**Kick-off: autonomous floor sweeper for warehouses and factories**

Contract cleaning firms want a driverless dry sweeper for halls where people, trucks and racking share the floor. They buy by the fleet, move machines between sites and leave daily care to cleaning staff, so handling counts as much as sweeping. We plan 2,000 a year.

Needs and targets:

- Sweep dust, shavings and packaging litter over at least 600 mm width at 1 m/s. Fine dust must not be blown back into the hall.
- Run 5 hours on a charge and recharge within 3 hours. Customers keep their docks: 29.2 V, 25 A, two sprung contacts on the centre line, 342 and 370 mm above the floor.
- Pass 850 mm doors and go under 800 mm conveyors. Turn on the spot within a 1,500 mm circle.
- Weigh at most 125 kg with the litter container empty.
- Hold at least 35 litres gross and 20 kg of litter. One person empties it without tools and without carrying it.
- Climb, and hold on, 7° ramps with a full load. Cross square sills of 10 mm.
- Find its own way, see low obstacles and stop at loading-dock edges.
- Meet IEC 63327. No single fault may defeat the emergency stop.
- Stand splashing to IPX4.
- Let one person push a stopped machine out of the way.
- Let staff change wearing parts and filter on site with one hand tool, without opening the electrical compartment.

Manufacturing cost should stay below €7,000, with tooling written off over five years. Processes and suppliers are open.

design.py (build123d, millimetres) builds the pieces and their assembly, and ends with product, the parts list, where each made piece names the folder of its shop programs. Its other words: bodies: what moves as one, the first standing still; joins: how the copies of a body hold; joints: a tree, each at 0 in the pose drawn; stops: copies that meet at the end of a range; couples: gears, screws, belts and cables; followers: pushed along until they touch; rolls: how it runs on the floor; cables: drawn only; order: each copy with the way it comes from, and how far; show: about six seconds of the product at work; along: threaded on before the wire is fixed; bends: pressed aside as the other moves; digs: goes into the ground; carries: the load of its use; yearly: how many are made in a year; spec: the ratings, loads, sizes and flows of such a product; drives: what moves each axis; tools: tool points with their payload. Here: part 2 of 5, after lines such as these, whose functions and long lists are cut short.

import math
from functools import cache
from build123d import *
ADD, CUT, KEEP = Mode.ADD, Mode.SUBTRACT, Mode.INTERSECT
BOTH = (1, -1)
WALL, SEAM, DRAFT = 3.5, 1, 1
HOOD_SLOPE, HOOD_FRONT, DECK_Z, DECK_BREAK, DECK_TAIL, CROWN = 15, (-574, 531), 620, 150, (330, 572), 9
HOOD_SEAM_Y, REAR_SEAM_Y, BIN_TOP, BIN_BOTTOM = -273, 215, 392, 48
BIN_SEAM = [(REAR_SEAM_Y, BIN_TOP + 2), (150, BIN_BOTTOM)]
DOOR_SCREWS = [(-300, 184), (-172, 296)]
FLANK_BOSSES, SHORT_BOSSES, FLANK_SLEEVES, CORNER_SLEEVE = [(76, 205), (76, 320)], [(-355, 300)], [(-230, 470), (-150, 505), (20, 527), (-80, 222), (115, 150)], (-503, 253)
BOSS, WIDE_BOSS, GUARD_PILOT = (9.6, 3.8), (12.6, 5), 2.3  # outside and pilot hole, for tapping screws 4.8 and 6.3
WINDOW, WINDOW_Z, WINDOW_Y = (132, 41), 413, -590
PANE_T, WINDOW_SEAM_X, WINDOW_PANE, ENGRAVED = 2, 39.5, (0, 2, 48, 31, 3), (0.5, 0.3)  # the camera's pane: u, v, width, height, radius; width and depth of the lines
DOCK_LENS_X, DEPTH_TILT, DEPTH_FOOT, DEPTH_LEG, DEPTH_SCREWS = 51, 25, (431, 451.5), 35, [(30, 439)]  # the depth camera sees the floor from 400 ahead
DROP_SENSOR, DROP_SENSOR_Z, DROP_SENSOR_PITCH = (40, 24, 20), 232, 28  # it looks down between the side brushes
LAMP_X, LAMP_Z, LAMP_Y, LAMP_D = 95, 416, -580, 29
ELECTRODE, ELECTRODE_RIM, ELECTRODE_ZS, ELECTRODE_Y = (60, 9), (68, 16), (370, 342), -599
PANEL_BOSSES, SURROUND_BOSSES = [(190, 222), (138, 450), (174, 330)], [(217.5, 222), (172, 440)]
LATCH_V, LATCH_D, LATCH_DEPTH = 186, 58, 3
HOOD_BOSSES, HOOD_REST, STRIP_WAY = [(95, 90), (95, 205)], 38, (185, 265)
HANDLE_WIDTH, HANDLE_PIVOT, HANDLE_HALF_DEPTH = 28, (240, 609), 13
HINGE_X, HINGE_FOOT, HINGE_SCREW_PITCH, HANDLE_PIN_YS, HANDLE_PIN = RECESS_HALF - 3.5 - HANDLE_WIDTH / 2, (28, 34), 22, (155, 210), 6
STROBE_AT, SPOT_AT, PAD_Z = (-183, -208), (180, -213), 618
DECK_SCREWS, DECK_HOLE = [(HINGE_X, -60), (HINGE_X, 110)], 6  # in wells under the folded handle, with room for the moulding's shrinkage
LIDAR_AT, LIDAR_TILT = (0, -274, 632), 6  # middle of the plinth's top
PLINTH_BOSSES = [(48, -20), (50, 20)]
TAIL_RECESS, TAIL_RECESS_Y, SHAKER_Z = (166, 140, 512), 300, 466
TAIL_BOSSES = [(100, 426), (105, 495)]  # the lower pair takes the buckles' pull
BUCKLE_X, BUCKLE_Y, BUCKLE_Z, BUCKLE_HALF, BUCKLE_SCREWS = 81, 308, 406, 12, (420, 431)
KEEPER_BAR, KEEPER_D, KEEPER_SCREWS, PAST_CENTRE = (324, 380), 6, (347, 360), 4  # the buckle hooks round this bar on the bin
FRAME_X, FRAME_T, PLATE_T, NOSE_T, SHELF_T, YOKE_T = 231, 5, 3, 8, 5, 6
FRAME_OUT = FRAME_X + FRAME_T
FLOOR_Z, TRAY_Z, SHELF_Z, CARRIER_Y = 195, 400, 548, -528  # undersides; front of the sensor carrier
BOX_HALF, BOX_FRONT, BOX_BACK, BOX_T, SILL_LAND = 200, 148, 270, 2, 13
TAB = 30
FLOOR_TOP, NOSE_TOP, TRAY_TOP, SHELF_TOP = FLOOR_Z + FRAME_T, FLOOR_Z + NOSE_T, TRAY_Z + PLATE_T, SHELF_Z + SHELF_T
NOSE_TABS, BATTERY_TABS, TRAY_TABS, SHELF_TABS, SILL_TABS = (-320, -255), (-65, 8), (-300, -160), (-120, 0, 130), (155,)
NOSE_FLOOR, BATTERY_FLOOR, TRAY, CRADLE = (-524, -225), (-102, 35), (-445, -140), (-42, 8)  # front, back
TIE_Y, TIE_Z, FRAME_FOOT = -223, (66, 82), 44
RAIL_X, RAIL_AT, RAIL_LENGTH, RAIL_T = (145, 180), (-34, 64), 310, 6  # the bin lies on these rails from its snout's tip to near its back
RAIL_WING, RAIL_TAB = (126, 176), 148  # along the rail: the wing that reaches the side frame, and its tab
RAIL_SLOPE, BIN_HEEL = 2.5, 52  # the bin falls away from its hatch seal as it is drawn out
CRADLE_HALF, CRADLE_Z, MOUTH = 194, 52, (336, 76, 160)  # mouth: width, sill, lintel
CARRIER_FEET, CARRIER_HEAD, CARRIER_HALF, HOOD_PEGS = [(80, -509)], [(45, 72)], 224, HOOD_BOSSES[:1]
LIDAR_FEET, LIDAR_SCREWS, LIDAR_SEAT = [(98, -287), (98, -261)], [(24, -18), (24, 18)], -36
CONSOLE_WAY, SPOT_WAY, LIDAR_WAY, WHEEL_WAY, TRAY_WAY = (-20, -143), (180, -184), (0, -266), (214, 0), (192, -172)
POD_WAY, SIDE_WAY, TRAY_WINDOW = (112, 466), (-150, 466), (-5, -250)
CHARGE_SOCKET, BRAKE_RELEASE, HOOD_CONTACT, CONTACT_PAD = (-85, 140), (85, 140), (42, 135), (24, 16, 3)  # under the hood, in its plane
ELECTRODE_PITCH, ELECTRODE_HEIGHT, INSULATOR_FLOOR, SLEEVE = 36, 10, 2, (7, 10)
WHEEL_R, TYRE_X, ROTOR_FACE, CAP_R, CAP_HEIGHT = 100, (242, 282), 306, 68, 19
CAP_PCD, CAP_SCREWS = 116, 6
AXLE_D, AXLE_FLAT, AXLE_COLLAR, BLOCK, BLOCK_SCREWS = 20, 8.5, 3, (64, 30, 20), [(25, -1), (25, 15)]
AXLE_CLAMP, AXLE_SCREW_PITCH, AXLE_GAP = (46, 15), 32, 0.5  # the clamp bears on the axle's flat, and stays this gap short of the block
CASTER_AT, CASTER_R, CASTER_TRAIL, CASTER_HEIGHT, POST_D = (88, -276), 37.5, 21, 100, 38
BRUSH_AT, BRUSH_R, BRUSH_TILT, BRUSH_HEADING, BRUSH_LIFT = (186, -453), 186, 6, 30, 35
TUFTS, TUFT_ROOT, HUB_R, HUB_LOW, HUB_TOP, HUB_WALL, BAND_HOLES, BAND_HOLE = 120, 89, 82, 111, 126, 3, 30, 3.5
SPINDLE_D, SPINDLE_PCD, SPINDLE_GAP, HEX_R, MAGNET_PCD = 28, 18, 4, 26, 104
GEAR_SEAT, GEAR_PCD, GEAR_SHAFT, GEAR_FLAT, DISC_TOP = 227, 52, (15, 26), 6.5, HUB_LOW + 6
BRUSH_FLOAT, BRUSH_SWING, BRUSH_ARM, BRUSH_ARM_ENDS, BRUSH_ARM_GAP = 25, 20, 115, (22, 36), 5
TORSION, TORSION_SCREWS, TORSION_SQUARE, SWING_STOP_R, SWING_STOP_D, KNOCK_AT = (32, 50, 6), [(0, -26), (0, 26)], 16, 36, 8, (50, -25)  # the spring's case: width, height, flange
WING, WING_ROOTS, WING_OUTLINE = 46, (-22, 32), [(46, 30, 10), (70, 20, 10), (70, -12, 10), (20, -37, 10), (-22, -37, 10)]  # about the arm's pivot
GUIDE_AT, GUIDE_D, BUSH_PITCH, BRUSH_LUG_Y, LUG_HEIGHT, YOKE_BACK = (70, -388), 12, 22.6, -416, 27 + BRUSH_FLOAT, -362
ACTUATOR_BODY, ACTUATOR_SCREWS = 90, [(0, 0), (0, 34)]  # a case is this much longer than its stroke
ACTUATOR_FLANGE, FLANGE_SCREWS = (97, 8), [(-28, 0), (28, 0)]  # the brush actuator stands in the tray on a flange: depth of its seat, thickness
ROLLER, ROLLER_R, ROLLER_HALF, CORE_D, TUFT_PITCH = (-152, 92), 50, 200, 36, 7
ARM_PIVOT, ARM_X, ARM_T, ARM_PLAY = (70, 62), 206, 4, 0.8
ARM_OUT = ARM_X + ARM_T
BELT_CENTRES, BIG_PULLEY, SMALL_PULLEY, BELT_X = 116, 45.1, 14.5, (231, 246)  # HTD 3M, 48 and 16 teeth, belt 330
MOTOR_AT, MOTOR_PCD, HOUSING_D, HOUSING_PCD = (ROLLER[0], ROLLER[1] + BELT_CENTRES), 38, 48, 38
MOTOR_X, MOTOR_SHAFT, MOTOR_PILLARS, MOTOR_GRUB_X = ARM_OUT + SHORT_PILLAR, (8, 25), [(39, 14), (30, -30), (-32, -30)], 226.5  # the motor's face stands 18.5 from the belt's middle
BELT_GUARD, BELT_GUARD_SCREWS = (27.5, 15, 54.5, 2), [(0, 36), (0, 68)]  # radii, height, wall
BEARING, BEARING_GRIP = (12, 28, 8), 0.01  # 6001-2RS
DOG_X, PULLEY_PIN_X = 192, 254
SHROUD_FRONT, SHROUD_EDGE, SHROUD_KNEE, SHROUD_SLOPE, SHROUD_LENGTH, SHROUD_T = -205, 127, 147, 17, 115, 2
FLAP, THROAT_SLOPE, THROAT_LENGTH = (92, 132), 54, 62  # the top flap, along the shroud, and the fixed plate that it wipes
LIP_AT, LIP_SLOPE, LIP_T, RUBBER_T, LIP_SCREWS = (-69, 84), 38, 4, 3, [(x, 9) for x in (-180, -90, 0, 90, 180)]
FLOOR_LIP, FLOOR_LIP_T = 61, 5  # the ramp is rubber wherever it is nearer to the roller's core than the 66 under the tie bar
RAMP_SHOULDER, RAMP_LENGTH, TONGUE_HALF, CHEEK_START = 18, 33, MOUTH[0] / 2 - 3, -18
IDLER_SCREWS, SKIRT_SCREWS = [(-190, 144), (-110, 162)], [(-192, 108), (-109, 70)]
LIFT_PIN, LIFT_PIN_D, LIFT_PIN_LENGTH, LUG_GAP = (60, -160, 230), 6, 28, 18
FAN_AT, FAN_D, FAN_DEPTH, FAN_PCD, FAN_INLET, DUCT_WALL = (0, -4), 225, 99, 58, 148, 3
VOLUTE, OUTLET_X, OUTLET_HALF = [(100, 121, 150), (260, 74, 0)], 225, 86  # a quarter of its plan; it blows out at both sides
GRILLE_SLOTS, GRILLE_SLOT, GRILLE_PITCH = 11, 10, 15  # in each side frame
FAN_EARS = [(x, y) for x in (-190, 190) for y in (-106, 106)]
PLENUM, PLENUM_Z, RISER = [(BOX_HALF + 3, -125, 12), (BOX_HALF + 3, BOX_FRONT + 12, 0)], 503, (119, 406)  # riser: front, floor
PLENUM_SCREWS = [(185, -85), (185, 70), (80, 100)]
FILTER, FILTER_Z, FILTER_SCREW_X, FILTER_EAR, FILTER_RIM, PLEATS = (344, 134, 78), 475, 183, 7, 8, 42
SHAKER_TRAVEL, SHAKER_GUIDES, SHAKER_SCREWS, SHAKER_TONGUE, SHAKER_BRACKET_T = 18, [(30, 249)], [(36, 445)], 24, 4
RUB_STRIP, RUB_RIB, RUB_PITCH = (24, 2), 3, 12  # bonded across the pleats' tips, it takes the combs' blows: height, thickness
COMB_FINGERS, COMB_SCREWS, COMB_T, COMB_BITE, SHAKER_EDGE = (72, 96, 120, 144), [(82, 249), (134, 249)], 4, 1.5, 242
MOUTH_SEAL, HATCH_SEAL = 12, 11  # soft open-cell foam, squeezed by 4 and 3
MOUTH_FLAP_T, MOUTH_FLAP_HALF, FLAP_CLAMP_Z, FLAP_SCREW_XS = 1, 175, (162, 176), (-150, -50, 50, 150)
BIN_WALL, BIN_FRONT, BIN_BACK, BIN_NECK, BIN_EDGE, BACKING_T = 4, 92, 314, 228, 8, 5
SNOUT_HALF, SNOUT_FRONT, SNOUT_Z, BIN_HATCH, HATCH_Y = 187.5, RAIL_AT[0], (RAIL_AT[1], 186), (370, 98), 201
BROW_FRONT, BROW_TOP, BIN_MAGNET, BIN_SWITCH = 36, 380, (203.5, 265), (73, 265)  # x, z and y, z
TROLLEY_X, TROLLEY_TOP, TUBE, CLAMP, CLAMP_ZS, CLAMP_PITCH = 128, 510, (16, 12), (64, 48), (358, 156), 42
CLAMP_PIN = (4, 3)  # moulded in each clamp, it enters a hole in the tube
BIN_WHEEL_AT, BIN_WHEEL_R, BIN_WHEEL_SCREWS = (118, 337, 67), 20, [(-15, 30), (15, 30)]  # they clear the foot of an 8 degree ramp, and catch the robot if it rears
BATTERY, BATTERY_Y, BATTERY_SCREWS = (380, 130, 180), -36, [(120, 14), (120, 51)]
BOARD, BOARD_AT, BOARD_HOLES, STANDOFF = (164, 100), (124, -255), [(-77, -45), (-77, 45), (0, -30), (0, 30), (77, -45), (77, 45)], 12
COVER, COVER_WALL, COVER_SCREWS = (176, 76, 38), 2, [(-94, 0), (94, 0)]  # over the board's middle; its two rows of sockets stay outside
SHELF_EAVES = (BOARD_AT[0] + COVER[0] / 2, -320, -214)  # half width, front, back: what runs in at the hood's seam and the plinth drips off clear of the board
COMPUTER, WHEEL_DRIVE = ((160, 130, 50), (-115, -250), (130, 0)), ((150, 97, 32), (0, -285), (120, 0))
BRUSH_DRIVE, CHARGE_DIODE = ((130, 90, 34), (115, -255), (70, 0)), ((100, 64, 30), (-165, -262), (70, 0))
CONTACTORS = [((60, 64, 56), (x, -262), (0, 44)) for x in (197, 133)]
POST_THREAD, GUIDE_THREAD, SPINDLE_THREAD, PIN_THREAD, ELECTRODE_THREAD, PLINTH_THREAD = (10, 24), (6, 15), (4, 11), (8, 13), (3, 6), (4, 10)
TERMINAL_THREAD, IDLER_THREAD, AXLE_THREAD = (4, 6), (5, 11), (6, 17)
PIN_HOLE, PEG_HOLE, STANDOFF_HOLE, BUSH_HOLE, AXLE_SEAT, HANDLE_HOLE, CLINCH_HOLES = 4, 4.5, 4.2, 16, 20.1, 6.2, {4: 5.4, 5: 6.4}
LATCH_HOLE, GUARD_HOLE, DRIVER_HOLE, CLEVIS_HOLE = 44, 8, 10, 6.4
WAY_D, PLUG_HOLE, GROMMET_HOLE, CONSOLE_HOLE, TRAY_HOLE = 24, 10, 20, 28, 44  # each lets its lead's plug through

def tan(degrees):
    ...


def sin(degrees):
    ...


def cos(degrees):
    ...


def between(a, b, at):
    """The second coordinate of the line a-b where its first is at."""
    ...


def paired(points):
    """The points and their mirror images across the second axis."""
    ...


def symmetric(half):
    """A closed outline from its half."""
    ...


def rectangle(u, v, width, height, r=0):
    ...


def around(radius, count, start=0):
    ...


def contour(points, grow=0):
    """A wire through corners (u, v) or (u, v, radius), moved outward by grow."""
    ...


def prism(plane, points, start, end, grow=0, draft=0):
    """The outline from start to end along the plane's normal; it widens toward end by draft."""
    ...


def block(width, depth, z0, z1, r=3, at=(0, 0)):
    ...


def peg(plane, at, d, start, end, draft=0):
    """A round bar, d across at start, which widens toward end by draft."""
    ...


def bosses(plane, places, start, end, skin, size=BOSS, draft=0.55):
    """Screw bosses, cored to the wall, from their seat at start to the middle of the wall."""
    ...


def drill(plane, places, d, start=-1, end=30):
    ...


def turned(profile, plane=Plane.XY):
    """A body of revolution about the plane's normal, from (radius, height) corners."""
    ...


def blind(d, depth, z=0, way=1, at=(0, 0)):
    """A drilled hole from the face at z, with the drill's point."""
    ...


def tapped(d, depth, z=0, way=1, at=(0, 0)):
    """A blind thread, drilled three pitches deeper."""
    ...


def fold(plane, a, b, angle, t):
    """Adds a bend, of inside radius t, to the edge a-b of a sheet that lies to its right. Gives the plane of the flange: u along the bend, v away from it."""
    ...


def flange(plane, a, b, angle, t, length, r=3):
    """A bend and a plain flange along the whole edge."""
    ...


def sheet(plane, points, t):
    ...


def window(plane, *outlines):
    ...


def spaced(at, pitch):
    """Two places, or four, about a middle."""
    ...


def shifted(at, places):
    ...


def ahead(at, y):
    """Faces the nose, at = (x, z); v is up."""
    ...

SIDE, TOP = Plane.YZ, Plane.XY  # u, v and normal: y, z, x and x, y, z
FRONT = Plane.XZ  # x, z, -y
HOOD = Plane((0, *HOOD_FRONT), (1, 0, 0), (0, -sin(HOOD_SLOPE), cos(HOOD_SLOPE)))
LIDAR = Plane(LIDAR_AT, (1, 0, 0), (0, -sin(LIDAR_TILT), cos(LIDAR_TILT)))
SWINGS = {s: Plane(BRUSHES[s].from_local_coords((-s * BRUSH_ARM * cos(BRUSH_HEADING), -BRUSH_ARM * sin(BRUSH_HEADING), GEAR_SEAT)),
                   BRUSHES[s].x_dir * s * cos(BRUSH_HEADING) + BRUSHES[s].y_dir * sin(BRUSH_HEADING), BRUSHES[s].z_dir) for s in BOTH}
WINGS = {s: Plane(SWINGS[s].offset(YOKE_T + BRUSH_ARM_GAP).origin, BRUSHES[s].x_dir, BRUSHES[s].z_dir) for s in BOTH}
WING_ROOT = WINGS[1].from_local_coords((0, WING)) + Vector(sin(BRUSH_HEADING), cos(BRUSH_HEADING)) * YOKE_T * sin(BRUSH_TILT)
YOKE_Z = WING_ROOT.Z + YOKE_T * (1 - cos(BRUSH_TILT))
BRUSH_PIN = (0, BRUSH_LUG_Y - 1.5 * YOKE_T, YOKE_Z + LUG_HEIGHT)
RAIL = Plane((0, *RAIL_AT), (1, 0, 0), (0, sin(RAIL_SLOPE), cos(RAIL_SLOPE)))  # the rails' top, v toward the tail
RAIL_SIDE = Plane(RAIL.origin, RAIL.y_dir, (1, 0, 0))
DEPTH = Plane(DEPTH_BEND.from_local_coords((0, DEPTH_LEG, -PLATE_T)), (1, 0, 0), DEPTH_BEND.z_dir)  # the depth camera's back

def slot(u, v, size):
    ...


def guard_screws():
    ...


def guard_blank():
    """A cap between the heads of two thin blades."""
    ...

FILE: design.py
def make_lidar_guard():
    with BuildPart() as guard:
        add(guard_blank())
        add([blind(GUARD_PILOT, GUARD_HOLE, at=at) for at in guard_screws()], mode=CUT)
    return guard.part


# ======== Frame: laser cut, bent and welded ========
def tabbed(ys):
    """The edge of a cross plate along the side frame, toward the tail."""
    return [p for y in ys for p in ((FRAME_X, y - TAB / 2), (FRAME_OUT - 0.5, y - TAB / 2), (FRAME_OUT - 0.5, y + TAB / 2), (FRAME_X, y + TAB / 2))]


def block_screws():
    return shifted((0, WHEEL_R), paired(BLOCK_SCREWS))


def make_side_frame():
    half = AXLE_D / 2 + 0.25
    axle_slot = symmetric([(half, FRAME_FOOT, 4), (half, WHEEL_R + half, half - 0.1)])  # the wheel drops out here, and the flank stays on
    outline = [(-430, FLOOR_Z, 3), (-430, 270, 20), (-345, 412, 20), (-298, 458, 20), (-185, SHELF_TOP + 7, 20), (185, SHELF_TOP + 7, 10), (185, BIN_TOP - 2, 20), (145, FRAME_FOOT, 8), *axle_slot,
               (-84, FRAME_FOOT, 8), (-96, 275, 15), (-217, 275, 15), (-217, 60, 4), (-246, 60, 8), (-262, 170, 15), (-336, 170, 15), (-350, FLOOR_Z, 10)]
    slots = [(NOSE_TABS, FLOOR_Z, NOSE_T), (BATTERY_TABS, FLOOR_Z, FRAME_T), (TRAY_TABS, TRAY_Z, PLATE_T), (SILL_TABS, TRAY_Z, PLATE_T), (SHELF_TABS, SHELF_Z, SHELF_T)]
    rail_slot = [tuple(RAIL_SIDE.from_local_coords(p[:2]))[1:] for p in rectangle(RAIL_TAB, -RAIL_T / 2, TAB + 0.4, RAIL_T + 1)]
    with BuildPart() as frame:
        sheet(TOP, outline, FRAME_T)
        window(TOP, rail_slot, *[rectangle(y, z + t / 2, TAB + 0.4, t + 1) for ys, z, t in slots for y in ys])
        window(TOP, rectangle(-290, 295, 90, 110, 20), rectangle(0, 295, 120, 120, 20))
        # the fan's air leaves through this grille, and goes down into the wheel arch
        window(TOP, *[rectangle(FAN_AT[1] + (k - (GRILLE_SLOTS - 1) / 2) * GRILLE_PITCH, PLENUM_Z - FAN_DEPTH / 2, GRILLE_SLOT, FAN_DEPTH - 6, 2) for k in range(GRILLE_SLOTS)])
        drill(TOP, FLANK_BOSSES + SHORT_BOSSES, 5.5)
        drill(TOP, FLANK_SLEEVES + DOOR_SCREWS, 5)
        drill(TOP, [BIN_SWITCH], 12)
        drill(TOP, block_screws(), 6.6)
        drill(TOP, [ARM_PIVOT], 8.4)
        drill(TOP, [SIDE_WAY], WAY_D)
    return frame.part


def make_bin_rail():
    """Welded to the mouth plate and the side frame. It reaches back past the full bin's centre of mass by 100."""
    (inner, outer), (a, b), front = RAIL_X, RAIL_WING, (CRADLE[0] - RAIL_AT[0] + RAIL_T * sin(RAIL_SLOPE)) / cos(RAIL_SLOPE)
    with BuildPart() as rail:
        sheet(TOP, [(inner, front), (outer, front), (outer, a, 10), (FRAME_X, a), *tabbed([RAIL_TAB]), (FRAME_X, b), (outer, b + 40, 30), (outer, RAIL_LENGTH, 12), (inner, RAIL_LENGTH, 12)], RAIL_T)
    return rail.part


def floor_screws():
    return [at for box in (WHEEL_DRIVE, *CONTACTORS, CHARGE_DIODE) for at in spaced(*box[1:])] + paired(CARRIER_FEET)


def flange_screws():
    return shifted(BRUSH_PIN, FLANGE_SCREWS)


def make_nose_floor():
    front, back = NOSE_FLOOR
    with BuildPart() as floor:
        sheet(TOP, symmetric([(115, front, 10), (115, -400, 15), (FRAME_X, -400), *tabbed(NOSE_TABS), (FRAME_X, back)]), NOSE_T)
        drill(TOP, paired([CASTER_AT]), 10.5)
        drill(TOP, paired([GUIDE_AT]), 6.6)
        drill(TOP, floor_screws(), 5.5)
        drill(TOP, flange_screws(), DRIVER_HOLE)
    return floor.part


def battery_screws():
    return shifted((0, BATTERY_Y), paired(BATTERY_SCREWS))


def make_battery_floor():
    with BuildPart() as floor:
        sheet(TOP, symmetric([(FRAME_X, BATTERY_FLOOR[0]), *tabbed(BATTERY_TABS), (FRAME_X, BATTERY_FLOOR[1])]), FRAME_T)
        drill(TOP, battery_screws(), 6.6)
        drill(TOP, paired([WHEEL_WAY]), WAY_D)
    return floor.part


def actuator_screws():
    return shifted(LIFT_PIN, [(-v, u) for u, v in ACTUATOR_SCREWS])


def make_tray():
    front, back = TRAY
    notch = [(16, BRUSH_PIN[1] + 17, 15), (16, front, 3)]  # for the brush actuator
    with BuildPart() as tray:
        sheet(TOP, symmetric([*notch, (100, front, 15), (FRAME_X, -342), *tabbed(TRAY_TABS), (FRAME_X, back)]), PLATE_T)
        drill(TOP, paired([GUIDE_AT]), 6.6)
        drill(TOP, [*actuator_screws(), *flange_screws(), *spaced(*COMPUTER[1:]), *spaced(*BRUSH_DRIVE[1:])], 5.5)
        drill(TOP, shifted(BOARD_AT, BOARD_HOLES), STANDOFF_HOLE)
        drill(TOP, shifted(BOARD_AT, COVER_SCREWS), 4)
        drill(TOP, [TRAY_WAY], TRAY_HOLE)
        window(TOP, rectangle(*TRAY_WINDOW, 46, 130, 20))
    return tray.part


def fan_ears():
    return shifted(FAN_AT, FAN_EARS)


def hinge_screws():
    return paired(spaced((HINGE_X, HANDLE_PIVOT[0]), (0, HINGE_SCREW_PITCH)))


def driver_holes():
    return [*spaced(*BRUSH_DRIVE[1:]), *actuator_screws(), *shifted(BOARD_AT, BOARD_HOLES + COVER_SCREWS[:1])]


def plugged_holes():
    """The lidar bracket's foot shuts the first of the driver holes."""
    return driver_holes()[1:]


def make_shelf():
    knee = HOOD_FRONT[0] + (SHELF_TOP + HOOD_REST / cos(HOOD_SLOPE) - HOOD_FRONT[1]) / tan(HOOD_SLOPE) + 2 * SHELF_T * tan(HOOD_SLOPE / 2)
    plane, slope = TOP.offset(SHELF_Z), HOOD.offset(-HOOD_REST)
    half, front, back = SHELF_EAVES
    with BuildPart() as shelf:
        sheet(plane, symmetric([(120, knee), (120, front, 10), (half, front, 10), (half, back, 10), (FRAME_X, -178), *tabbed(SHELF_TABS), (FRAME_X, 185), (BOX_HALF + 4, 205, 10), (BOX_HALF + 4, BOX_BACK + 3, 12)]), SHELF_T)
        flange(plane, (120, knee), (-120, knee), -HOOD_SLOPE, SHELF_T, 174, 25)
        drill(plane, [CONSOLE_WAY], CONSOLE_HOLE)
        drill(plane, hinge_screws(), 6.6)
        drill(plane, [STROBE_AT, SPOT_WAY, LIDAR_WAY], GROMMET_HOLE)
        drill(plane, paired(PLENUM_SCREWS), 5.5)
        drill(plane, paired(DECK_SCREWS + LIDAR_FEET), 5)
        drill(slope, [*paired(CARRIER_HEAD), (0, LATCH_V)], 5, -7, 1)
        drill(slope, paired(HOOD_PEGS), PEG_HOLE, -7, 1)
        drill(slope, [CHARGE_SOCKET, BRAKE_RELEASE], 22.3, -7, 1)
        drill(slope, [HOOD_CONTACT], 16.2, -7, 1)
        # a straight driver reaches the screws in the tray through these
        drill(plane, driver_holes(), DRIVER_HOLE)
        drill(slope, paired([(GUIDE_AT[0], (GUIDE_AT[1] - slope.origin.Y) / cos(HOOD_SLOPE) - 1)]), DRIVER_HOLE + 2, -7, 1)
    return shelf.part


def make_tie_bar():
    with BuildPart() as bar:
        sheet(TOP, rectangle(0, 0, 2 * FRAME_X, TIE_Z[1] - TIE_Z[0]), PLATE_T)
    return bar.part


def make_cradle():
    """A pocket that stiffens the mouth plate, takes the tip of the bin's snout with 6 of room at each side, and keeps it off the wheels' leads."""
    (front, back), half, plane = CRADLE, CRADLE_HALF - PLATE_T, TOP.offset(CRADLE_Z)
    with BuildPart() as cradle:
        sheet(plane, symmetric([(half, front), (half, back)]), PLATE_T)
        for a, b in (((half, back), (half, front)), ((-half, front), (-half, back))):
            flange(plane, a, b, 90, PLATE_T, FLOOR_Z - CRADLE_Z - 2 * PLATE_T, 0)
        drill(plane, battery_screws()[:2], DRIVER_HOLE + 2)
    return cradle.part


def mouth_outline():
    width, sill, lintel = MOUTH
    return rectangle(0, (sill + lintel) / 2, width, lintel - sill, 12)


def make_mouth_plate():
    with BuildPart() as plate:
        sheet(TOP, symmetric([(ARM_X - 2, CRADLE_Z, 3), (ARM_X - 2, FLOOR_Z)]), PLATE_T)
        window(TOP, mouth_outline())
    return plate.part


def throat():
    """The throat plate's upper face, v down from the battery floor. The top flap's edge wipes it all through the carriage's swing."""
    edge = shroud_roof().from_local_coords((0, FLAP[1]))
    return Plane((0, edge.Y + (FLOOR_Z - edge.Z) / tan(THROAT_SLOPE), FLOOR_Z), (1, 0, 0), (0, sin(THROAT_SLOPE), -cos(THROAT_SLOPE)))


def make_throat_plate():
    with BuildPart() as plate:
        sheet(TOP, symmetric([(ARM_X - 2, 0), (ARM_X - 2, THROAT_LENGTH, 3)]), PLATE_T)
    return plate.part


def make_mouth_seal():
    with BuildPart() as seal:
        sheet(TOP, symmetric([(SNOUT_HALF - 4, SNOUT_Z[0] + 2, 10), (SNOUT_HALF - 4, MOUTH[2] + 16, 10)]), MOUTH_SEAL)
        add(prism(TOP, mouth_outline(), -1, MOUTH_SEAL + 1), mode=CUT)
    return seal.part


def sill_outline():
    return symmetric([(BOX_HALF - 4, BOX_FRONT + BOX_T), (BOX_HALF - 4, BOX_BACK - 4, 3)])


def make_filter_sill():
    with BuildPart() as sill:
        sheet(TOP, symmetric([(FRAME_X, BOX_FRONT - SILL_LAND), *tabbed(SILL_TABS), (FRAME_X, 190), (BOX_HALF + 15, BOX_BACK + 14, 20)]), PLATE_T)
        window(TOP, sill_outline())
    return sill.part


def make_hatch_seal():
    with BuildPart() as seal:
        sheet(TOP, symmetric([(BOX_HALF + 14, BOX_FRONT - SILL_LAND, 18), (BOX_HALF + 14, BOX_BACK + 9, 18)]), HATCH_SEAL)
        add(prism(TOP, sill_outline(), -1, HATCH_SEAL + 1), mode=CUT)
    return seal.part


def make_filter_box():
    plane, half = FRONT.offset(-BOX_BACK), BOX_HALF - 2 * BOX_T
    with BuildPart() as box:
        sheet(plane, symmetric([(half, TRAY_TOP), (half, SHELF_Z)]), BOX_T)
        for a, b in (((half, SHELF_Z), (half, TRAY_TOP)), ((-half, TRAY_TOP), (-half, SHELF_Z))):
            flange(plane, a, b, 90, BOX_T, BOX_BACK - BOX_FRONT - 3 * BOX_T, 0)
        window(plane, rectangle(0, SHAKER_Z - 2 + PLATE_T / 2, 2 * SHAKER_TRAVEL + SHAKER_TONGUE + 2, PLATE_T + 0.8, 0.4))
        drill(plane, paired(TAIL_BOSSES), 5.5, -1, 3)
        drill(plane, paired(SHAKER_SCREWS), CLINCH_HOLES[4], -1, 3)
    return box.part


def filter_screws():
    return paired([(FILTER_SCREW_X, FILTER_Z)])


def make_filter_wall():
    with BuildPart() as wall:
        sheet(TOP, symmetric([(BOX_HALF + 4, TRAY_TOP), (BOX_HALF + 4, SHELF_Z)]), BOX_T)
        window(TOP, rectangle(0, FILTER_Z, FILTER[0] - 2 * FILTER_RIM, FILTER[1] - 2 * FILTER_RIM, 8))
        drill(TOP, filter_screws(), CLINCH_HOLES[5])
    return wall.part


def camera_screws():
    """Of the front camera, the depth camera's bracket and the drop sensor."""
    return [*spaced((0, WINDOW_Z), (80, 0)), *paired(DEPTH_SCREWS), *spaced((0, DROP_SENSOR_Z), (DROP_SENSOR_PITCH, 0))]


def make_camera_bracket():
    plane, (low, high), half = FRONT.offset(-CARRIER_Y), DEPTH_FOOT, 40
    with BuildPart() as bracket:
        sheet(plane, symmetric([(half, low, 3), (half, high)]), PLATE_T)
        flange(plane, (-half, high), (half, high), DEPTH_TILT, PLATE_T, DEPTH_LEG + 13)
        drill(plane, paired(DEPTH_SCREWS), 4, -1, 4)
        drill(DEPTH, spaced((0, 0), (45, 0)), 4.5, -4, 1)
        drill(DEPTH, [(0, 0)], 14, -4, 1)
    return bracket.part

def make_sensor_carrier():
    plane, turn = FRONT.offset(-CARRIER_Y - PLATE_T), 90 - HOOD_SLOPE
    foot, (low, high) = NOSE_TOP + 2 * PLATE_T, (CORNER_SLEEVE[1] - 15, CORNER_SLEEVE[1] + 15)
    head = HOOD_FRONT[1] - HOOD_REST / cos(HOOD_SLOPE) + (CARRIER_Y + PLATE_T - HOOD_FRONT[0]) * tan(HOOD_SLOPE) - PLATE_T * tan(turn / 2)
    with BuildPart() as carrier:
        sheet(plane, symmetric([(105, foot), (105, foot + 4, 1.5), (CARRIER_HALF, foot + 4, 3), (CARRIER_HALF, low), (CARRIER_HALF, high), (179, 448, 10), (130, head - 8, 10), (70, head - 8, 2), (70, head)]), PLATE_T)
        flange(plane, (105, foot), (-105, foot), -90, PLATE_T, 22)
        flange(plane, (-70, head), (70, head), -turn, PLATE_T, 44)
        # two ears carry the flanks' front corners
        for a, b in (((CARRIER_HALF, high), (CARRIER_HALF, low)), ((-CARRIER_HALF, low), (-CARRIER_HALF, high))):
            flange(plane, a, b, -90, PLATE_T, 32)
        drill(SIDE, [CORNER_SLEEVE], 5, -FRAME_X, FRAME_X)
        window(plane, rectangle(0, 318, 240, 130, 25))
        drill(plane, paired([(LAMP_X, LAMP_Z)]), 26, -1, 4)
        drill(plane, [(0, WINDOW_Z)], 14, -1, 4)
        drill(plane, [(0, DEPTH.origin.Z)], GROMMET_HOLE, -1, 4)
        drill(plane, paired(PANEL_BOSSES + SURROUND_BOSSES), 5.5, -1, 4)
        drill(plane, camera_screws(), 4.5, -1, 4)
        drill(TOP.offset(NOSE_TOP), paired(CARRIER_FEET), CLINCH_HOLES[5], -1, 4)
        drill(HOOD.offset(-HOOD_REST), paired(CARRIER_HEAD), 5.5, -1, 4)
    return carrier.part


def make_lidar_bracket():
    plane, half, long = LIDAR.offset(LIDAR_SEAT - BOX_T), 62, 30
    with BuildPart() as bracket:
        sheet(plane, rectangle(0, 0, 2 * half, 2 * long), BOX_T)
        for s in BOTH:
            leg = fold(plane, (s * half, s * long), (s * half, -s * long), -90, BOX_T)
            ends = [(u, (leg.from_local_coords((u, 0)).Z - SHELF_TOP - 2 * BOX_T) / cos(LIDAR_TILT)) for u in (0, 2 * long)]
            sheet(leg, [(0, 0), (2 * long, 0), ends[1], ends[0]], BOX_T)
            flange(leg, *ends, 90, BOX_T, 40)
        drill(plane, paired(PLINTH_BOSSES), 4.5, -1, 3)
        drill(plane, paired(LIDAR_SCREWS), 3.4, -1, 3)
        drill(plane, [(0, 4)], 20, -1, 3)
        drill(TOP.offset(SHELF_TOP), paired(LIDAR_FEET), 5.5, -1, 3)
    return bracket.part


# ======== Running gear ========
def axle_screws():
    return spaced((0, BLOCK[2] / 2), (AXLE_SCREW_PITCH, 0))


def make_axle_block():
    """Sits on the axle, whose middle is the origin."""
    length, height, thickness = BLOCK
    under = AXLE_GAP - AXLE_FLAT
    with BuildPart() as block:
        sheet(TOP, rectangle(0, under + height / 2, length, height), thickness)
        add([peg(TOP, (0, 0), AXLE_SEAT, 0, thickness), prism(TOP, rectangle(0, under, AXLE_SEAT, -2 * under), 0, thickness)], mode=CUT)
        drill(TOP, paired(BLOCK_SCREWS), 6)
        add([Plane((u, under, w), z_dir=(0, 1, 0)) * cutter for u, w in axle_screws() for cutter in tapped(*AXLE_THREAD)], mode=CUT)
    return block.part


def make_axle_clamp():
    """Lies in the axle's flat, between its collar and its shoulder."""
    length, height = AXLE_CLAMP
    with BuildPart() as clamp:
        sheet(TOP, rectangle(0, -AXLE_FLAT - height / 2, length, height), BLOCK[2])
        drill(FRONT, axle_screws(), 6.6, 0, AXLE_FLAT + height)
    return clamp.part


def cap_screws():
    return around(CAP_PCD / 2, CAP_SCREWS, 90)


@cache
def cap_form(t):
    with BuildPart() as form:
        add(turned([(0, -bool(t)), (CAP_R - t, -bool(t)), (CAP_R - 1 - t, CAP_HEIGHT - 7 - t * 0.6, 3), (CAP_R - 17 - t * 0.2, CAP_HEIGHT - t, 6), (0, CAP_HEIGHT - t)]))
        add([peg(TOP, at, 8.6 + t * 1.6, 11 - t, CAP_HEIGHT + 1, 2) for at in cap_screws()], mode=CUT)
    return form.part


def make_hub_cap():
    with BuildPart() as cap:
        add(cap_form(0))
        add(cap_form(2.5), mode=CUT)
        add([peg(TOP, at, 9, 0, 9.5, DRAFT) for at in cap_screws()])
        add([peg(TOP, at, 4.4, 12, -1, DRAFT) for at in cap_screws()], mode=CUT)
    return cap.part


def bar_profile(d, length, chamfer=0.5):
    return [(0, 0), (d / 2 - chamfer, 0), (d / 2, chamfer), (d / 2, length - chamfer), (d / 2 - chamfer, length), (0, length)]


POST_LENGTH, GUIDE_LENGTH, SPINDLE_LENGTH = FLOOR_Z - CASTER_HEIGHT, TRAY_Z - NOSE_TOP, GEAR_SEAT - SPINDLE_GAP - HUB_TOP


def make_caster_post():
    with BuildPart() as post:
        add(turned(bar_profile(POST_D, POST_LENGTH, 1)))
        add([*tapped(*POST_THREAD), *tapped(*POST_THREAD, POST_LENGTH, -1)], mode=CUT)
    return post.part


# ======== Side brush units ========
def make_guide_rod():
    with BuildPart() as rod:
        add(turned(bar_profile(GUIDE_D, GUIDE_LENGTH)))
        add([*tapped(*GUIDE_THREAD), *tapped(*GUIDE_THREAD, GUIDE_LENGTH, -1)], mode=CUT)
    return rod.part


def bush_screws():
    return [(s * GUIDE_AT[0] + k * BUSH_PITCH / 2, GUIDE_AT[1] + k * BUSH_PITCH / 2) for s in BOTH for k in BOTH]


def on_arm(side, a, b=0):
    """A point of a brush's arm, along it and toward the tail, as the yoke's wing sees it."""
    return tuple(WINGS[side].to_local_coords(SWINGS[side].from_local_coords((a, side * b))))[:2]


def make_brush_yoke():
    """Carries both arms' springs on wings that are bent down to the brushes' tilt. It hangs on the lift's pin by the top of a slot."""
    plane, along = TOP.offset(YOKE_Z), Vector(cos(BRUSH_HEADING), -sin(BRUSH_HEADING))
    inner, outer = ((p.X, p.Y) for p in (WING_ROOT + along * u for u in WING_ROOTS))
    edge, chord = BRUSH_LUG_Y + 7, 2 * SWING_STOP_R * sin(BRUSH_SWING / 2)
    with BuildPart() as yoke:
        sheet(plane, symmetric([(11, BRUSH_LUG_Y), (11, edge, 2), (inner[0] - 8, edge, 6), inner, outer, (outer[0] + 2, -385, 10), (92, YOKE_BACK, 10)]), YOKE_T)
        flange(plane, (11, BRUSH_LUG_Y), (-11, BRUSH_LUG_Y), 90, YOKE_T, LUG_HEIGHT - 2, 6)
        window(ahead((0, BRUSH_PIN[2]), BRUSH_PIN[1] + YOKE_T / 2), rectangle(0, -BRUSH_FLOAT / 2, CLEVIS_HOLE, BRUSH_FLOAT + 6, 3.1))
        for s, a, b in ((1, outer, inner), (-1, (-inner[0], inner[1]), (-outer[0], outer[1]))):
            fold(plane, a, b, -BRUSH_TILT, YOKE_T)
            sheet(WINGS[s], [*((s * u, WING) for u in WING_ROOTS), *((s * u, v, r) for u, v, r in WING_OUTLINE)], YOKE_T)
            drill(WINGS[s], [(0, 0)], 28, -1, YOKE_T + 1)
            drill(WINGS[s], TORSION_SCREWS, 6, -1, YOKE_T + 1)
            drill(WINGS[s], [on_arm(s, *KNOCK_AT)], 12, -1, YOKE_T + 1)
            # the arm's stop runs in this slot
            middle = Plane(WINGS[s].origin, SWINGS[s].x_dir.rotate(Axis((0, 0, 0), WINGS[s].z_dir), s * BRUSH_SWING / 2), WINGS[s].z_dir)
            window(middle, rectangle(SWING_STOP_R, 0, SWING_STOP_D + 2, chord + SWING_STOP_D + 0.06, 2))
        drill(plane, paired([GUIDE_AT]), 16)
        drill(plane, bush_screws(), 4)
    return yoke.part


def make_brush_arm():
    small, big = BRUSH_ARM_ENDS
    lean = math.degrees(math.asin((big - small) / BRUSH_ARM))
    half = [(u, (small + u * sin(lean)) / cos(lean), r) for u, r in ((-small, small - 1), (BRUSH_ARM + big, big - 1))]
    with BuildPart() as arm:
        sheet(TOP, [*half, *[(u, -v, r) for u, v, r in reversed(half)]], YOKE_T)
        window(TOP, rectangle(0, 0, TORSION_SQUARE + 0.2, TORSION_SQUARE + 0.2, 1))
        drill(TOP, [(SWING_STOP_R, 0)], 6)
        drill(TOP, [(BRUSH_ARM, 0)], 32.4)
        drill(TOP, gear_screws(), 5.5)
    return arm.part


def gear_screws():
    return shifted((BRUSH_ARM, 0), around(GEAR_PCD / 2, 4, 45))


def spindle_profile():
    r = SPINDLE_D / 2
    return [(0, -2.5), (3.5, -2.5), (4, -2), (4, 0), (r - 0.5, 0), (r, 0.5), (r, SPINDLE_LENGTH - 0.5), (r - 0.5, SPINDLE_LENGTH), (0, SPINDLE_LENGTH)]


SPINDLE_BORE, SPINDLE_GRUB = 26, SPINDLE_LENGTH - 11


def make_spindle():
    with BuildPart() as spindle:
        add(turned(spindle_profile()))
        add(blind(GEAR_SHAFT[0], SPINDLE_BORE, SPINDLE_LENGTH, -1), mode=CUT)
        add([cutter for at in around(SPINDLE_PCD / 2, 3) for cutter in tapped(*SPINDLE_THREAD, at=at)], mode=CUT)
        drill(SIDE, [(0, SPINDLE_GRUB)], 6, 0, 20)
    return spindle.part


def band_holes():
    return [Plane((0, 0, (HUB_LOW + HUB_TOP) / 2 - 1), z_dir=(*way, 0)) for way in around(1, BAND_HOLES)]


def brush_hub_blank():
    under = HUB_TOP - HUB_WALL
    with BuildPart() as hub:
        add(turned([(0, HUB_TOP), (HUB_R - 0.3, HUB_TOP, 1.5), (HUB_R, HUB_LOW), (HUB_R - HUB_WALL + 0.3, HUB_LOW), (HUB_R - HUB_WALL - 0.2, under, 1), (0, under)]))
        # a hexagon drives the brush, and magnets hold it up
        add(prism(TOP, [(*p, 2) for p in around(HEX_R, 6)], HUB_LOW - 8, under + 1, 0, DRAFT))
        add(prism(TOP, [(*p, 3) for p in around(HEX_R - 3.5, 6)], under, HUB_LOW - 9, 0, DRAFT), mode=CUT)
        add([peg(TOP, at, 19, under - 3, under + 1) for at in around(MAGNET_PCD / 2, 3)])
        drill(TOP, around(MAGNET_PCD / 2, 3), 15.2, under - 4, under)
        drill(TOP, around(SPINDLE_PCD / 2, 3), 4.5, under, HUB_TOP)
        drill(TOP, [(0, 0)], 8.2, under, HUB_TOP)
    return hub.part


def make_brush_hub():
    with BuildPart() as hub:
        add(brush_hub_blank())
        add([peg(plane, (0, 0), BAND_HOLE, HUB_R - 5, HUB_R + 1) for plane in band_holes()], mode=CUT)
    return hub.part


# ======== Roller carriage ========
def arm_outline(front):
    y, z = ARM_PIVOT
    return [(-60, z - 14, 20), (y + 14, z - 14, 13), (y + 14, z + 14, 13), (-38, z + 14, 12), (-20, 191, 6), *front]


def runner():
    """The arms' front and lower edge, a ski that lifts the carriage over what it meets."""
    return [(SHROUD_FRONT - 2, 153, 8), (SHROUD_FRONT - 2, 104, 12), (-168, 68, 25)]


def housing_screws():
    return shifted(ROLLER, around(HOUSING_PCD / 2, 3, 90))


def motor_screws():
    return shifted(MOTOR_AT, around(MOTOR_PCD / 2, 4, 45))


def make_drive_arm():
    """The motor passes through the notch in its head."""
    y, z = MOTOR_AT
    head = [(y + 47, 191, 3), (y + 47, z + 22, 7), (y + 31, z + 22, 7), (y + 31, z - 31, 30), (y - 16, z - 31, 8), (y - 26, z - 21, 4), (y - 40, z - 21, 7), (y - 40, 162, 10)]
    with BuildPart() as arm:
        sheet(TOP, arm_outline([*head, *runner()]), ARM_T)
        drill(TOP, [ARM_PIVOT], BUSH_HOLE)
        drill(TOP, [ROLLER], 24)
        drill(TOP, housing_screws(), 4.5)
        drill(TOP, SKIRT_SCREWS, 5)
        drill(TOP, shifted(MOTOR_AT, MOTOR_PILLARS), 5)
        drill(TOP, shifted(ROLLER, BELT_GUARD_SCREWS), 4)
    return arm.part


def make_motor_plate():
    """Stands off the drive arm, so that a stock motor's shaft reaches the belt."""
    with BuildPart() as plate:
        sheet(TOP, [(MOTOR_AT[0] + u, MOTOR_AT[1] + v, r) for u, v, r in ((-40, -38, 7), (38, -38, 7), (47, 10, 10), (47, 26, 10), (-24, 26, 14))], PLATE_T)
        drill(TOP, [MOTOR_AT], 18)
        drill(TOP, shifted(MOTOR_AT, MOTOR_PILLARS), 5.5)
        window(TOP, *[rectangle(*at, 4.5, 8, 2.25) for at in motor_screws()])  # slots, to tension the belt
    return plate.part


@cache
def belt_guard_form(t):
    big, small, height, wall = BELT_GUARD
    lean = math.degrees(math.asin((big - small) / BELT_CENTRES))
    outline = symmetric([((big - v * sin(lean)) / cos(lean), v, r - 1) for v, r in ((-big, big), (BELT_CENTRES + small, small))])
    with BuildPart() as form:
        add(prism(TOP, outline, height - t, -bool(t), -t, DRAFT))
        fillet(form.faces().sort_by(Axis.Z)[-1].edges(), 4 - t)
        add([peg(TOP, at, 11 + 2 * t, wall - t, height + 1, DRAFT) for at in BELT_GUARD_SCREWS], mode=CUT)
    return form.part


def belt_guard_gap():
    """The rim stops short of the arm and the motor plate, over the heads of their screws."""
    over_plate = prism(TOP, rectangle(0, BELT_CENTRES + 10, 200, 100), MOTOR_X + PLATE_T + 6 - ARM_OUT, -2, 0, DRAFT)
    return (block(200, 400, -2, 6) - block(26, 50, -2, 6, 12, (0, sum(v for _, v in BELT_GUARD_SCREWS) / 2))) + over_plate


def make_belt_guard():
    with BuildPart() as guard:
        add(belt_guard_form(0))
        add(belt_guard_form(BELT_GUARD[3]), mode=CUT)
        add(belt_guard_gap(), mode=CUT)
        drill(TOP, BELT_GUARD_SCREWS, 4.5, -1, 4)
    return guard.part


def make_idler_arm():
    with BuildPart() as arm:
        sheet(TOP, arm_outline([runner()[0], (SHROUD_FRONT - 2, 122, 2), (-198, 122, 2), (-176, 146, 20), (-99, 146, 48), (-99, 54, 6)]), ARM_T)
        drill(TOP, [ARM_PIVOT], BUSH_HOLE)
        drill(TOP, IDLER_SCREWS, 4)
    return arm.part


def make_idler_plate():
    with BuildPart() as plate:
        sheet(TOP, [*runner(), (-98, 55, 8), (-98, 176, 8)], ARM_T)
        drill(TOP, [ROLLER], 24)
        drill(TOP, housing_screws(), 4.5)
        drill(TOP, SKIRT_SCREWS, 5)
        drill(TOP, IDLER_SCREWS, 4.5)
    return plate.part


def make_side_skirt():
    with BuildPart() as skirt:
        sheet(TOP, [(-204, 60, 3), (-100, 38, 3), (-100, 79, 4), (-118, 79, 4), (-128, 65, 8), (-172, 65, 12), (-183, 90, 10), (-183, 117, 4), (-204, 117, 4)], RUBBER_T)
        drill(TOP, SKIRT_SCREWS, 5.5)
    return skirt.part


def shroud_roof():
    """The upper face of the shroud: v runs back from its bend."""
    r = 2 * SHROUD_T
    return Plane((0, SHROUD_FRONT + r - r * sin(SHROUD_SLOPE), SHROUD_KNEE + r * cos(SHROUD_SLOPE)), (1, 0, 0), (0, -sin(SHROUD_SLOPE), cos(SHROUD_SLOPE)))


def make_shroud():
    plane = FRONT.offset(-SHROUD_FRONT - SHROUD_T)
    with BuildPart() as shroud:
        sheet(plane, symmetric([(ARM_X, SHROUD_EDGE), (ARM_X, SHROUD_KNEE)]), SHROUD_T)
        flange(plane, (-ARM_X, SHROUD_KNEE), (ARM_X, SHROUD_KNEE), SHROUD_SLOPE - 90, SHROUD_T, SHROUD_LENGTH, 0)
    return shroud.part


def make_top_flap():
    with BuildPart() as flap:
        sheet(TOP, symmetric([(ARM_X - 1, v, 2) for v in FLAP]), 2)
    return flap.part


def make_lift_lug():
    """The carriage hangs on the lift pin by the top of the window, and is free to ride up by the whole stroke."""
    top = LIFT_PIN[2] + LIFT_PIN_D / 2 + 0.05
    feet, sills = ([tuple(shroud_roof().from_local_coords((0, v, w)))[1:] for v in ends] for ends, w in (((28, 91), 0), ((38, 84), 5)))
    with BuildPart() as lug:
        sheet(TOP, [*feet, (feet[1][0] + 6, top + 6, 8), (feet[0][0], top + 6, 8)], PLATE_T)
        window(TOP, [(*sills[0], 3), (*sills[1], 3), (sills[1][0] + 6, top, 3), (sills[0][0], top, 3)])
    return lug.part


def make_lip_bar():
    """The top of the ramp. With the roller down, its tongue ends at the sill of the bin's mouth, and throws at 50 degrees past the snout's roof."""
    with BuildPart() as bar:
        sheet(TOP, symmetric([(ARM_X, 0), (ARM_X, RAMP_SHOULDER), (TONGUE_HALF, RAMP_SHOULDER, 3), (TONGUE_HALF, RAMP_LENGTH, 3)]), LIP_T)
        drill(TOP, LIP_SCREWS, 5)
    return bar.part


CHEEK_RUN = Vector(TONGUE_HALF - ARM_X, RAMP_SHOULDER - PLATE_T - CHEEK_START)


def make_ramp_cheek():
    """Stands aslant on the ramp, clear of the tufts, and steers what the roller's end throws into the mouth."""
    length = round(CHEEK_RUN.length)
    with BuildPart() as cheek:
        sheet(TOP, [(0, 0), (length, 0), (length, 38, 2), (length - 4, 38, 2), (0.7 * length, 16, 30), (0, 5, 2)], PLATE_T)
    return cheek.part


def make_floor_lip():
    with BuildPart() as lip:
        sheet(TOP, symmetric([(ARM_X - 6, -FLOOR_LIP, 3), (ARM_X - 6, RAMP_SHOULDER - 1, 3)]), FLOOR_LIP_T)
        drill(TOP, LIP_SCREWS, 6)
    return lip.part


def make_lip_clamp():
    with BuildPart() as clamp:
        sheet(TOP, symmetric([(ARM_X - 10, 1, 3), (ARM_X - 10, 17, 3)]), PLATE_T)
        drill(TOP, LIP_SCREWS, 5.5)
    return clamp.part


PIN_COLLAR = FRAME_X - ARM_OUT - 1 - ARM_PLAY


def pivot_profile():
    return [(0, 0), (9.5, 0), (10, 0.5), (10, PIN_COLLAR), (5.97, PIN_COLLAR), (5.97, PIN_COLLAR + 7), (5.47, PIN_COLLAR + 7.5), (0, PIN_COLLAR + 7.5)]


def make_pivot_pin():
    with BuildPart() as pin:
        add(turned(pivot_profile()))
        add(tapped(*PIN_THREAD), mode=CUT)
    return pin.part


def housing_profile():
    r, seat, long = HOUSING_D / 2, (BEARING[1] - BEARING_GRIP) / 2, 2 * BEARING[2]
    return [(seat + 0.5, 0), (r - 0.5, 0), (r, 0.5), (r, long + 1.5), (r - 0.5, long + 2), (12, long + 2), (12, long), (seat, long), (seat, 0.5)]


def make_bearing_housing():
    with BuildPart() as housing:
        add(turned(housing_profile()))
        drill(TOP, around(HOUSING_PCD / 2, 3, 90), 4)
    return housing.part


def shaft_profile(shoulder, tail):
    """A stub that enters the roller's core, a collar, and a journal for two 6001 bearings."""
    r, nose = (BEARING[0] + BEARING_GRIP) / 2, ROLLER_HALF - 18
    return [(0, nose), (9, nose), (10, nose + 1), (10, ROLLER_HALF + ARM_PLAY), (13, ROLLER_HALF + ARM_PLAY), (13, ROLLER_HALF + 3), (8, ROLLER_HALF + 3), (8, shoulder), (r, shoulder), (r, tail - 0.5), (r - 0.5, tail), (0, tail)]


DRIVE_SHAFT, IDLER_SHAFT = (ARM_OUT, PULLEY_PIN_X + 6), (ARM_OUT + ARM_T, ARM_OUT + ARM_T + 2 * BEARING[2] - 0.2)


def make_drive_shaft():
    with BuildPart() as shaft:
        add(turned(shaft_profile(*DRIVE_SHAFT)))
        drill(SIDE, [(0, DOG_X), (0, PULLEY_PIN_X)], PIN_HOLE, -15, 15)
    return shaft.part


def make_idler_shaft():
    with BuildPart() as shaft:
        add(turned(shaft_profile(*IDLER_SHAFT)))
        add(tapped(*IDLER_THREAD, IDLER_SHAFT[1], -1), mode=CUT)
        drill(SIDE, [(0, DOG_X)], PIN_HOLE, -15, 15)
    return shaft.part


# ======== Dust system ========
@cache
def volute_form(t):
    half = [*((x, -y, r) for x, y, r in VOLUTE), *VOLUTE[::-1]]
    with BuildPart() as form:
        add(prism(TOP, symmetric(half), bool(t), t - FAN_DEPTH, -t, -DRAFT))
        fillet(form.faces().sort_by(Axis.Z)[0].edges(), 4.5 - t)
    return form.part


def make_fan_housing():
    """A trough, open at both ends, whose lid is the plenum."""
    with BuildPart() as housing:
        add(volute_form(0))
        add([prism(TOP, rectangle(x, y - math.copysign(6, y), 20, 30, 9), -DUCT_WALL, 0) for x, y in FAN_EARS])
        add(volute_form(DUCT_WALL), mode=CUT)
        add(prism(TOP, rectangle(0, 0, 2 * OUTLET_X, 300), 1, -FAN_DEPTH - 1, 0, -DRAFT), mode=KEEP)
        drill(TOP, FAN_EARS, 5.5, -4, 1)
        drill(TOP, around(FAN_PCD / 2, 4, 45), 4.5, -FAN_DEPTH, 4 - FAN_DEPTH)
        drill(TOP, [(0, 0)], 14, -FAN_DEPTH, 4 - FAN_DEPTH)
    return housing.part


@cache
def plenum_form(t):
    (front, floor), (half, back, _), parting = RISER, PLENUM[1], PLENUM_Z + DUCT_WALL
    r, flare, dip = FAN_INLET / 2, 14, 12
    with BuildPart() as form:
        add(prism(TOP, symmetric(PLENUM), parting, SHELF_Z + bool(t), -t, 0.6 if t else -0.6))
        if t < DUCT_WALL:
            add(prism(TOP, symmetric(PLENUM), PLENUM_Z + t, parting, -t))
        add(prism(TOP, symmetric([(half, front, 6), (half, back)]), PLENUM_Z + t, floor + t, -t, -DRAFT))
        # the bell mouth, which dips into the fan's eye
        bell = [(0, PLENUM_Z - dip - t), (r + DUCT_WALL - t, PLENUM_Z - dip - t), (r + DUCT_WALL + 0.5 - t, PLENUM_Z + t, flare - 6 + t), (r + flare + 6, PLENUM_Z + t), (r + flare + 6, PLENUM_Z + 9), (0, PLENUM_Z + 9)]
        add(turned(bell, TOP.shift_origin((*FAN_AT, 0))))
    return form.part


def make_plenum():
    """A tray under the shelf. It leads the clean air from the filter wall to the top of the fan."""
    with BuildPart() as plenum:
        add(plenum_form(0))
        add(block(2 * OUTLET_X, 2 * OUTLET_HALF + 12, PLENUM_Z, PLENUM_Z + DUCT_WALL, at=FAN_AT) - block(2 * BOX_HALF, 300, 0, SHELF_Z, 0))  # the lids of the fan's outlets
        add(plenum_form(DUCT_WALL), mode=CUT)
        add(bosses(TOP, paired(PLENUM_SCREWS), SHELF_Z, PLENUM_Z, plenum_form(DUCT_WALL / 2)))
        add([peg(TOP, at, BOSS[0], PLENUM_Z + 17, PLENUM_Z + 1, DRAFT) for at in fan_ears()])
        add([peg(TOP, at, BOSS[1] - 0.2, PLENUM_Z + 14.5, PLENUM_Z - 1, 0.55) for at in fan_ears()], mode=CUT)
        split(bisect_by=FRONT.offset(-BOX_FRONT), keep=Keep.TOP)
    return plenum.part


def make_shaker_bracket():
    t = SHAKER_BRACKET_T
    plane, edge = TOP.offset(SHAKER_Z - 2 - t), BOX_BACK - BOX_T - 2 * t
    with BuildPart() as bracket:
        sheet(plane, symmetric([(50, 236, 4), (50, edge)]), t)
        flange(plane, (-50, edge), (50, edge), -90, t, 22)
        drill(plane, paired(SHAKER_GUIDES), 4)
        drill(FRONT, paired(SHAKER_SCREWS), 4.5, -BOX_BACK, 10 - BOX_BACK)
    return bracket.part


def make_shaker():
    """Carries two rubber combs. Its back edge covers the slot in the filter box."""
    plane, back, half, end = TOP.offset(SHAKER_Z - 2), BOX_BACK - BOX_T - 0.5, SHAKER_TONGUE / 2, COMB_FINGERS[-1] + 6
    with BuildPart() as shaker:
        sheet(plane, symmetric([(end, SHAKER_EDGE, 3), (end, SHAKER_EDGE + 14, 4), (62, SHAKER_EDGE + 17, 2), (62, back, 4), (half, back, 0.4), (half, 322, 3)]), PLATE_T)
        window(plane, *[slot(*at, (2 * SHAKER_TRAVEL + 6.2, 6.5)) for at in paired(SHAKER_GUIDES)])
        drill(plane, paired(COMB_SCREWS), 4)
    return shaker.part


def make_shaker_comb():
    """Its fingers snap over the ribs of the filter's rub strip, and stay clear of the pleats; the filter slides down past them."""
    tips, back = BOX_FRONT + BOX_T + FILTER[2] + RUB_STRIP[1] + RUB_RIB - COMB_BITE, SHAKER_EDGE + 14
    fingers = [p for x in COMB_FINGERS for p in ((x - 4, SHAKER_EDGE, 1), (x - 2.5, tips, 2), (x + 2.5, tips, 2), (x + 4, SHAKER_EDGE, 1))]
    with BuildPart() as comb:
        sheet(TOP, [*fingers[1:-1], (COMB_FINGERS[-1] + 6, back, 3), (COMB_FINGERS[0] - 6, back, 3)], COMB_T)
        drill(TOP, COMB_SCREWS, 4.5)
    return comb.part


# ======== Bin ========
def bin_plan(z, half, tail, r, t):
    seam = between(*[p[::-1] for p in BIN_SEAM], z) + 2
    return TOP.offset(z) * contour(symmetric([(BIN_NECK, BIN_FRONT, 12), (BIN_NECK, seam, 6), (half, seam, 10), (tail, BIN_BACK, r)]), -t)


@cache
def bin_form(t):
    """Holds some 45 litres. Its underside slides on the rails, and is level at the heel."""
    low, high, r, root = 30, SNOUT_Z[1], BIN_EDGE + 1, BIN_FRONT + 20
    with BuildPart() as snout:
        add(prism(SIDE, [(SNOUT_FRONT, low, r), (root, low, r), (root, BROW_TOP, r), (BROW_FRONT, BROW_TOP, r), (BROW_FRONT, high, 4), (SNOUT_FRONT, high, r)], t - SNOUT_HALF, SNOUT_HALF - t, -t))
        fillet(snout.faces().sort_by(Axis.X)[0].edges() + snout.faces().sort_by(Axis.X)[-1].edges(), BIN_EDGE - t)
    body = Solid.make_loft([bin_plan(10 + t, 293, 284.5, 103, t), bin_plan(BIN_TOP - t, 273, 260, 92, t)], ruled=True)
    with BuildPart() as form:
        add(Solid(Shell([Face(face.outer_wire()) if face.is_planar else face for face in body.faces()])))  # its flat walls as true planes
        fillet(form.edges().group_by(Axis.Z)[-1], BIN_EDGE - t)
        add(snout.part)
        fillet([e for e in form.edges() if abs(e.center().Y - BIN_FRONT - t) < 0.01 and abs(e.center().X) < SNOUT_HALF + 1 and low - 1 < e.center().Z < BROW_TOP + 1], 3 + t)
        split(bisect_by=RAIL.offset(t), keep=Keep.TOP)
        split(bisect_by=TOP.offset(BIN_HEEL + t), keep=Keep.TOP)
        sole, heel = max(form.faces().filter_by(RAIL), key=lambda f: f.area), form.faces().sort_by(Axis.Z)[0]
        fillet(list(set(sole.edges()) ^ set(heel.edges())), BIN_EDGE - 1 - t)
        # the hand hold, and shallow panels that stiffen back and front
        back, front = FRONT.offset(-BIN_BACK), Plane((0, BROW_FRONT, 0), (-1, 0, 0), (0, 1, 0))
        for wall, outline, depth, draft in ((back, rectangle(0, 318, 108, 28, 9), 20, 8), (back, rectangle(0, 190, 140, 170, 14), 6, 25), (front, rectangle(0, 292, 280, 90, 14), 6, 25)):
            add(prism(wall, outline, depth + t, -1, t * (1 - sin(draft)) / cos(draft), draft), mode=CUT)
            rims = [[e for e in form.edges(Select.LAST) if abs(wall.to_local_coords(e.center()).Z - level) < 0.01] for level in (t, depth + t)]
            fillet(rims[0], 6 - t)
            fillet([e for e in form.edges() if any((e.center() - floor.center()).length < 0.01 for floor in rims[1])], 3 + t)
    return form.part


def clamp_screws():
    return [at for s in BOTH for z in CLAMP_ZS for at in spaced((s * TROLLEY_X, z), (CLAMP_PITCH, 0))]

def bin_wheel_screws():
    return [at for s in BOTH for at in shifted((s * BIN_WHEEL_AT[0], BIN_WHEEL_AT[2]), BIN_WHEEL_SCREWS)]


def keeper_screws():
    return [(s * BUCKLE_X, z) for s in BOTH for z in KEEPER_SCREWS]


def bin_screws():
    return clamp_screws() + bin_wheel_screws() + keeper_screws()


def hatch_outline():
    return rectangle(0, HATCH_Y, *BIN_HATCH, 20)


def make_bin():
    with BuildPart() as hopper:
        add(bin_form(0))
        add(bin_form(BIN_WALL), mode=CUT)
        add(prism(TOP, hatch_outline(), BIN_TOP - 8, BIN_TOP + 1), mode=CUT)
        add(prism(FRONT, mouth_outline(), -SNOUT_FRONT - 8, -SNOUT_FRONT + 1), mode=CUT)
        drill(FRONT, bin_screws(), 5.5, -BIN_BACK - 1, 7 - BIN_BACK)
        drill(FRONT, [BIN_MAGNET], 5.5, -BIN_FRONT - 6, 1 - BIN_FRONT)
        add([turned([(0, 0), (4.5, 0), (2.25, -2.25), (2.25, -6), (0, -6)], ahead(at, SNOUT_FRONT)) for at in flap_screws()], mode=CUT)
    return hopper.part


def flap_screws():
    return [(x, sum(FLAP_CLAMP_Z) / 2) for x in FLAP_SCREW_XS]


def make_mouth_flap():
    """Hangs behind the bin's mouth. The fan's air holds it open; without it, it falls shut and keeps the litter in."""
    with BuildPart() as flap:
        sheet(TOP, symmetric([(MOUTH_FLAP_HALF, MOUTH[1] - 3, 3), (MOUTH_FLAP_HALF, FLAP_CLAMP_Z[1], 3)]), MOUTH_FLAP_T)
        drill(TOP, flap_screws(), 4.5)
    return flap.part


def make_flap_clamp():
    with BuildPart() as clamp:
        sheet(TOP, symmetric([(MOUTH_FLAP_HALF, z, 3) for z in FLAP_CLAMP_Z]), PLATE_T)
        drill(TOP, flap_screws(), 4)
    return clamp.part


def make_backing_plate():
    with BuildPart() as plate:
        sheet(TOP, [(94, 85, 6), (160, 85, 6), (160, 370, 6), (71, 370, 6), (71, 338, 6), (94, 325, 10)], BACKING_T)
        window(TOP, rectangle(TROLLEY_X, 257, 40, 160, 15))
        drill(TOP, [at for at in bin_screws() if at[0] > 0], 5)
    return plate.part


@cache
def clamp_form(t):
    with BuildPart() as form:
        add(prism(TOP, rectangle(0, 0, *CLAMP, 6), TUBE[1] + 3 - t, -bool(t), -0.5 - t, 2))
        fillet(form.faces().sort_by(Axis.Z)[-1].edges(), max(2.5 - t, 0.5))
    return form.part


def tube_channel():
    return prism(FRONT, symmetric([(TUBE[0] / 2 + 0.4, -1), (TUBE[0] / 2 + 0.1, TUBE[1])]), -30, 30)


def make_tube_clamp():
    with BuildPart() as clamp:
        add(clamp_form(0))
        add(clamp_form(3), mode=CUT)
        add([peg(TOP, at, 10.5, 0, TUBE[1] + 1, DRAFT) for at in spaced((0, 0), (CLAMP_PITCH, 0))])
        add([peg(TOP, at, 5.3, TUBE[1] + 4, -1, DRAFT) for at in spaced((0, 0), (CLAMP_PITCH, 0))], mode=CUT)
        add(tube_channel(), mode=CUT)
        add(peg(TOP, (0, 0), CLAMP_PIN[0], TUBE[1] - CLAMP_PIN[1], TUBE[1] + 1, DRAFT))
    return clamp.part


# ======== Fittings ========
def make_electrode():
    with BuildPart() as electrode:
        sheet(TOP, slot(0, 0, ELECTRODE), ELECTRODE_HEIGHT)
        chamfer(electrode.faces().sort_by(Axis.Z)[-1].edges(), 0.4)
        add([cutter for at in spaced((0, 0), (ELECTRODE_PITCH, 0)) for cutter in tapped(*ELECTRODE_THREAD, at=at)], mode=CUT)
        add(tapped(*TERMINAL_THREAD), mode=CUT)
    return electrode.part


def make_insulator():
    with BuildPart() as insulator:
        add(prism(TOP, slot(0, 0, ELECTRODE_RIM), 8, 0, -0.2, DRAFT))
        add(prism(TOP, slot(0, 0, ELECTRODE), INSULATOR_FLOOR, 9, 0.15, DRAFT), mode=CUT)
        drill(TOP, spaced((0, 0), (ELECTRODE_PITCH, 0)), 3.4)
        drill(TOP, [(0, 0)], SLEEVE[0] + 0.4)
    return insulator.part


def engraved(outline):
    """A fine line round the outline, in the face of a pane."""
    width, depth = ENGRAVED
    return prism(TOP, outline, PANE_T - depth, PANE_T, width / 2) - prism(TOP, outline, PANE_T - depth, PANE_T, -width / 2)


def make_centre_window():
    with BuildPart() as pane:
        sheet(TOP, rectangle(0, 0, WINDOW[0] - 0.6, WINDOW[1] - 0.6, 3), PANE_T)
        add(engraved(rectangle(0, 0, 2 * WINDOW_SEAM_X, 2 * WINDOW[1])), mode=CUT)
        add(prism(TOP, rectangle(*WINDOW_PANE), -1, PANE_T + 1, 0.03), mode=CUT)
    return pane.part


def make_camera_pane():
    """Clear, for the colour camera; the window round it passes only infrared."""
    with BuildPart() as pane:
        sheet(TOP, rectangle(*WINDOW_PANE), PANE_T)
    return pane.part
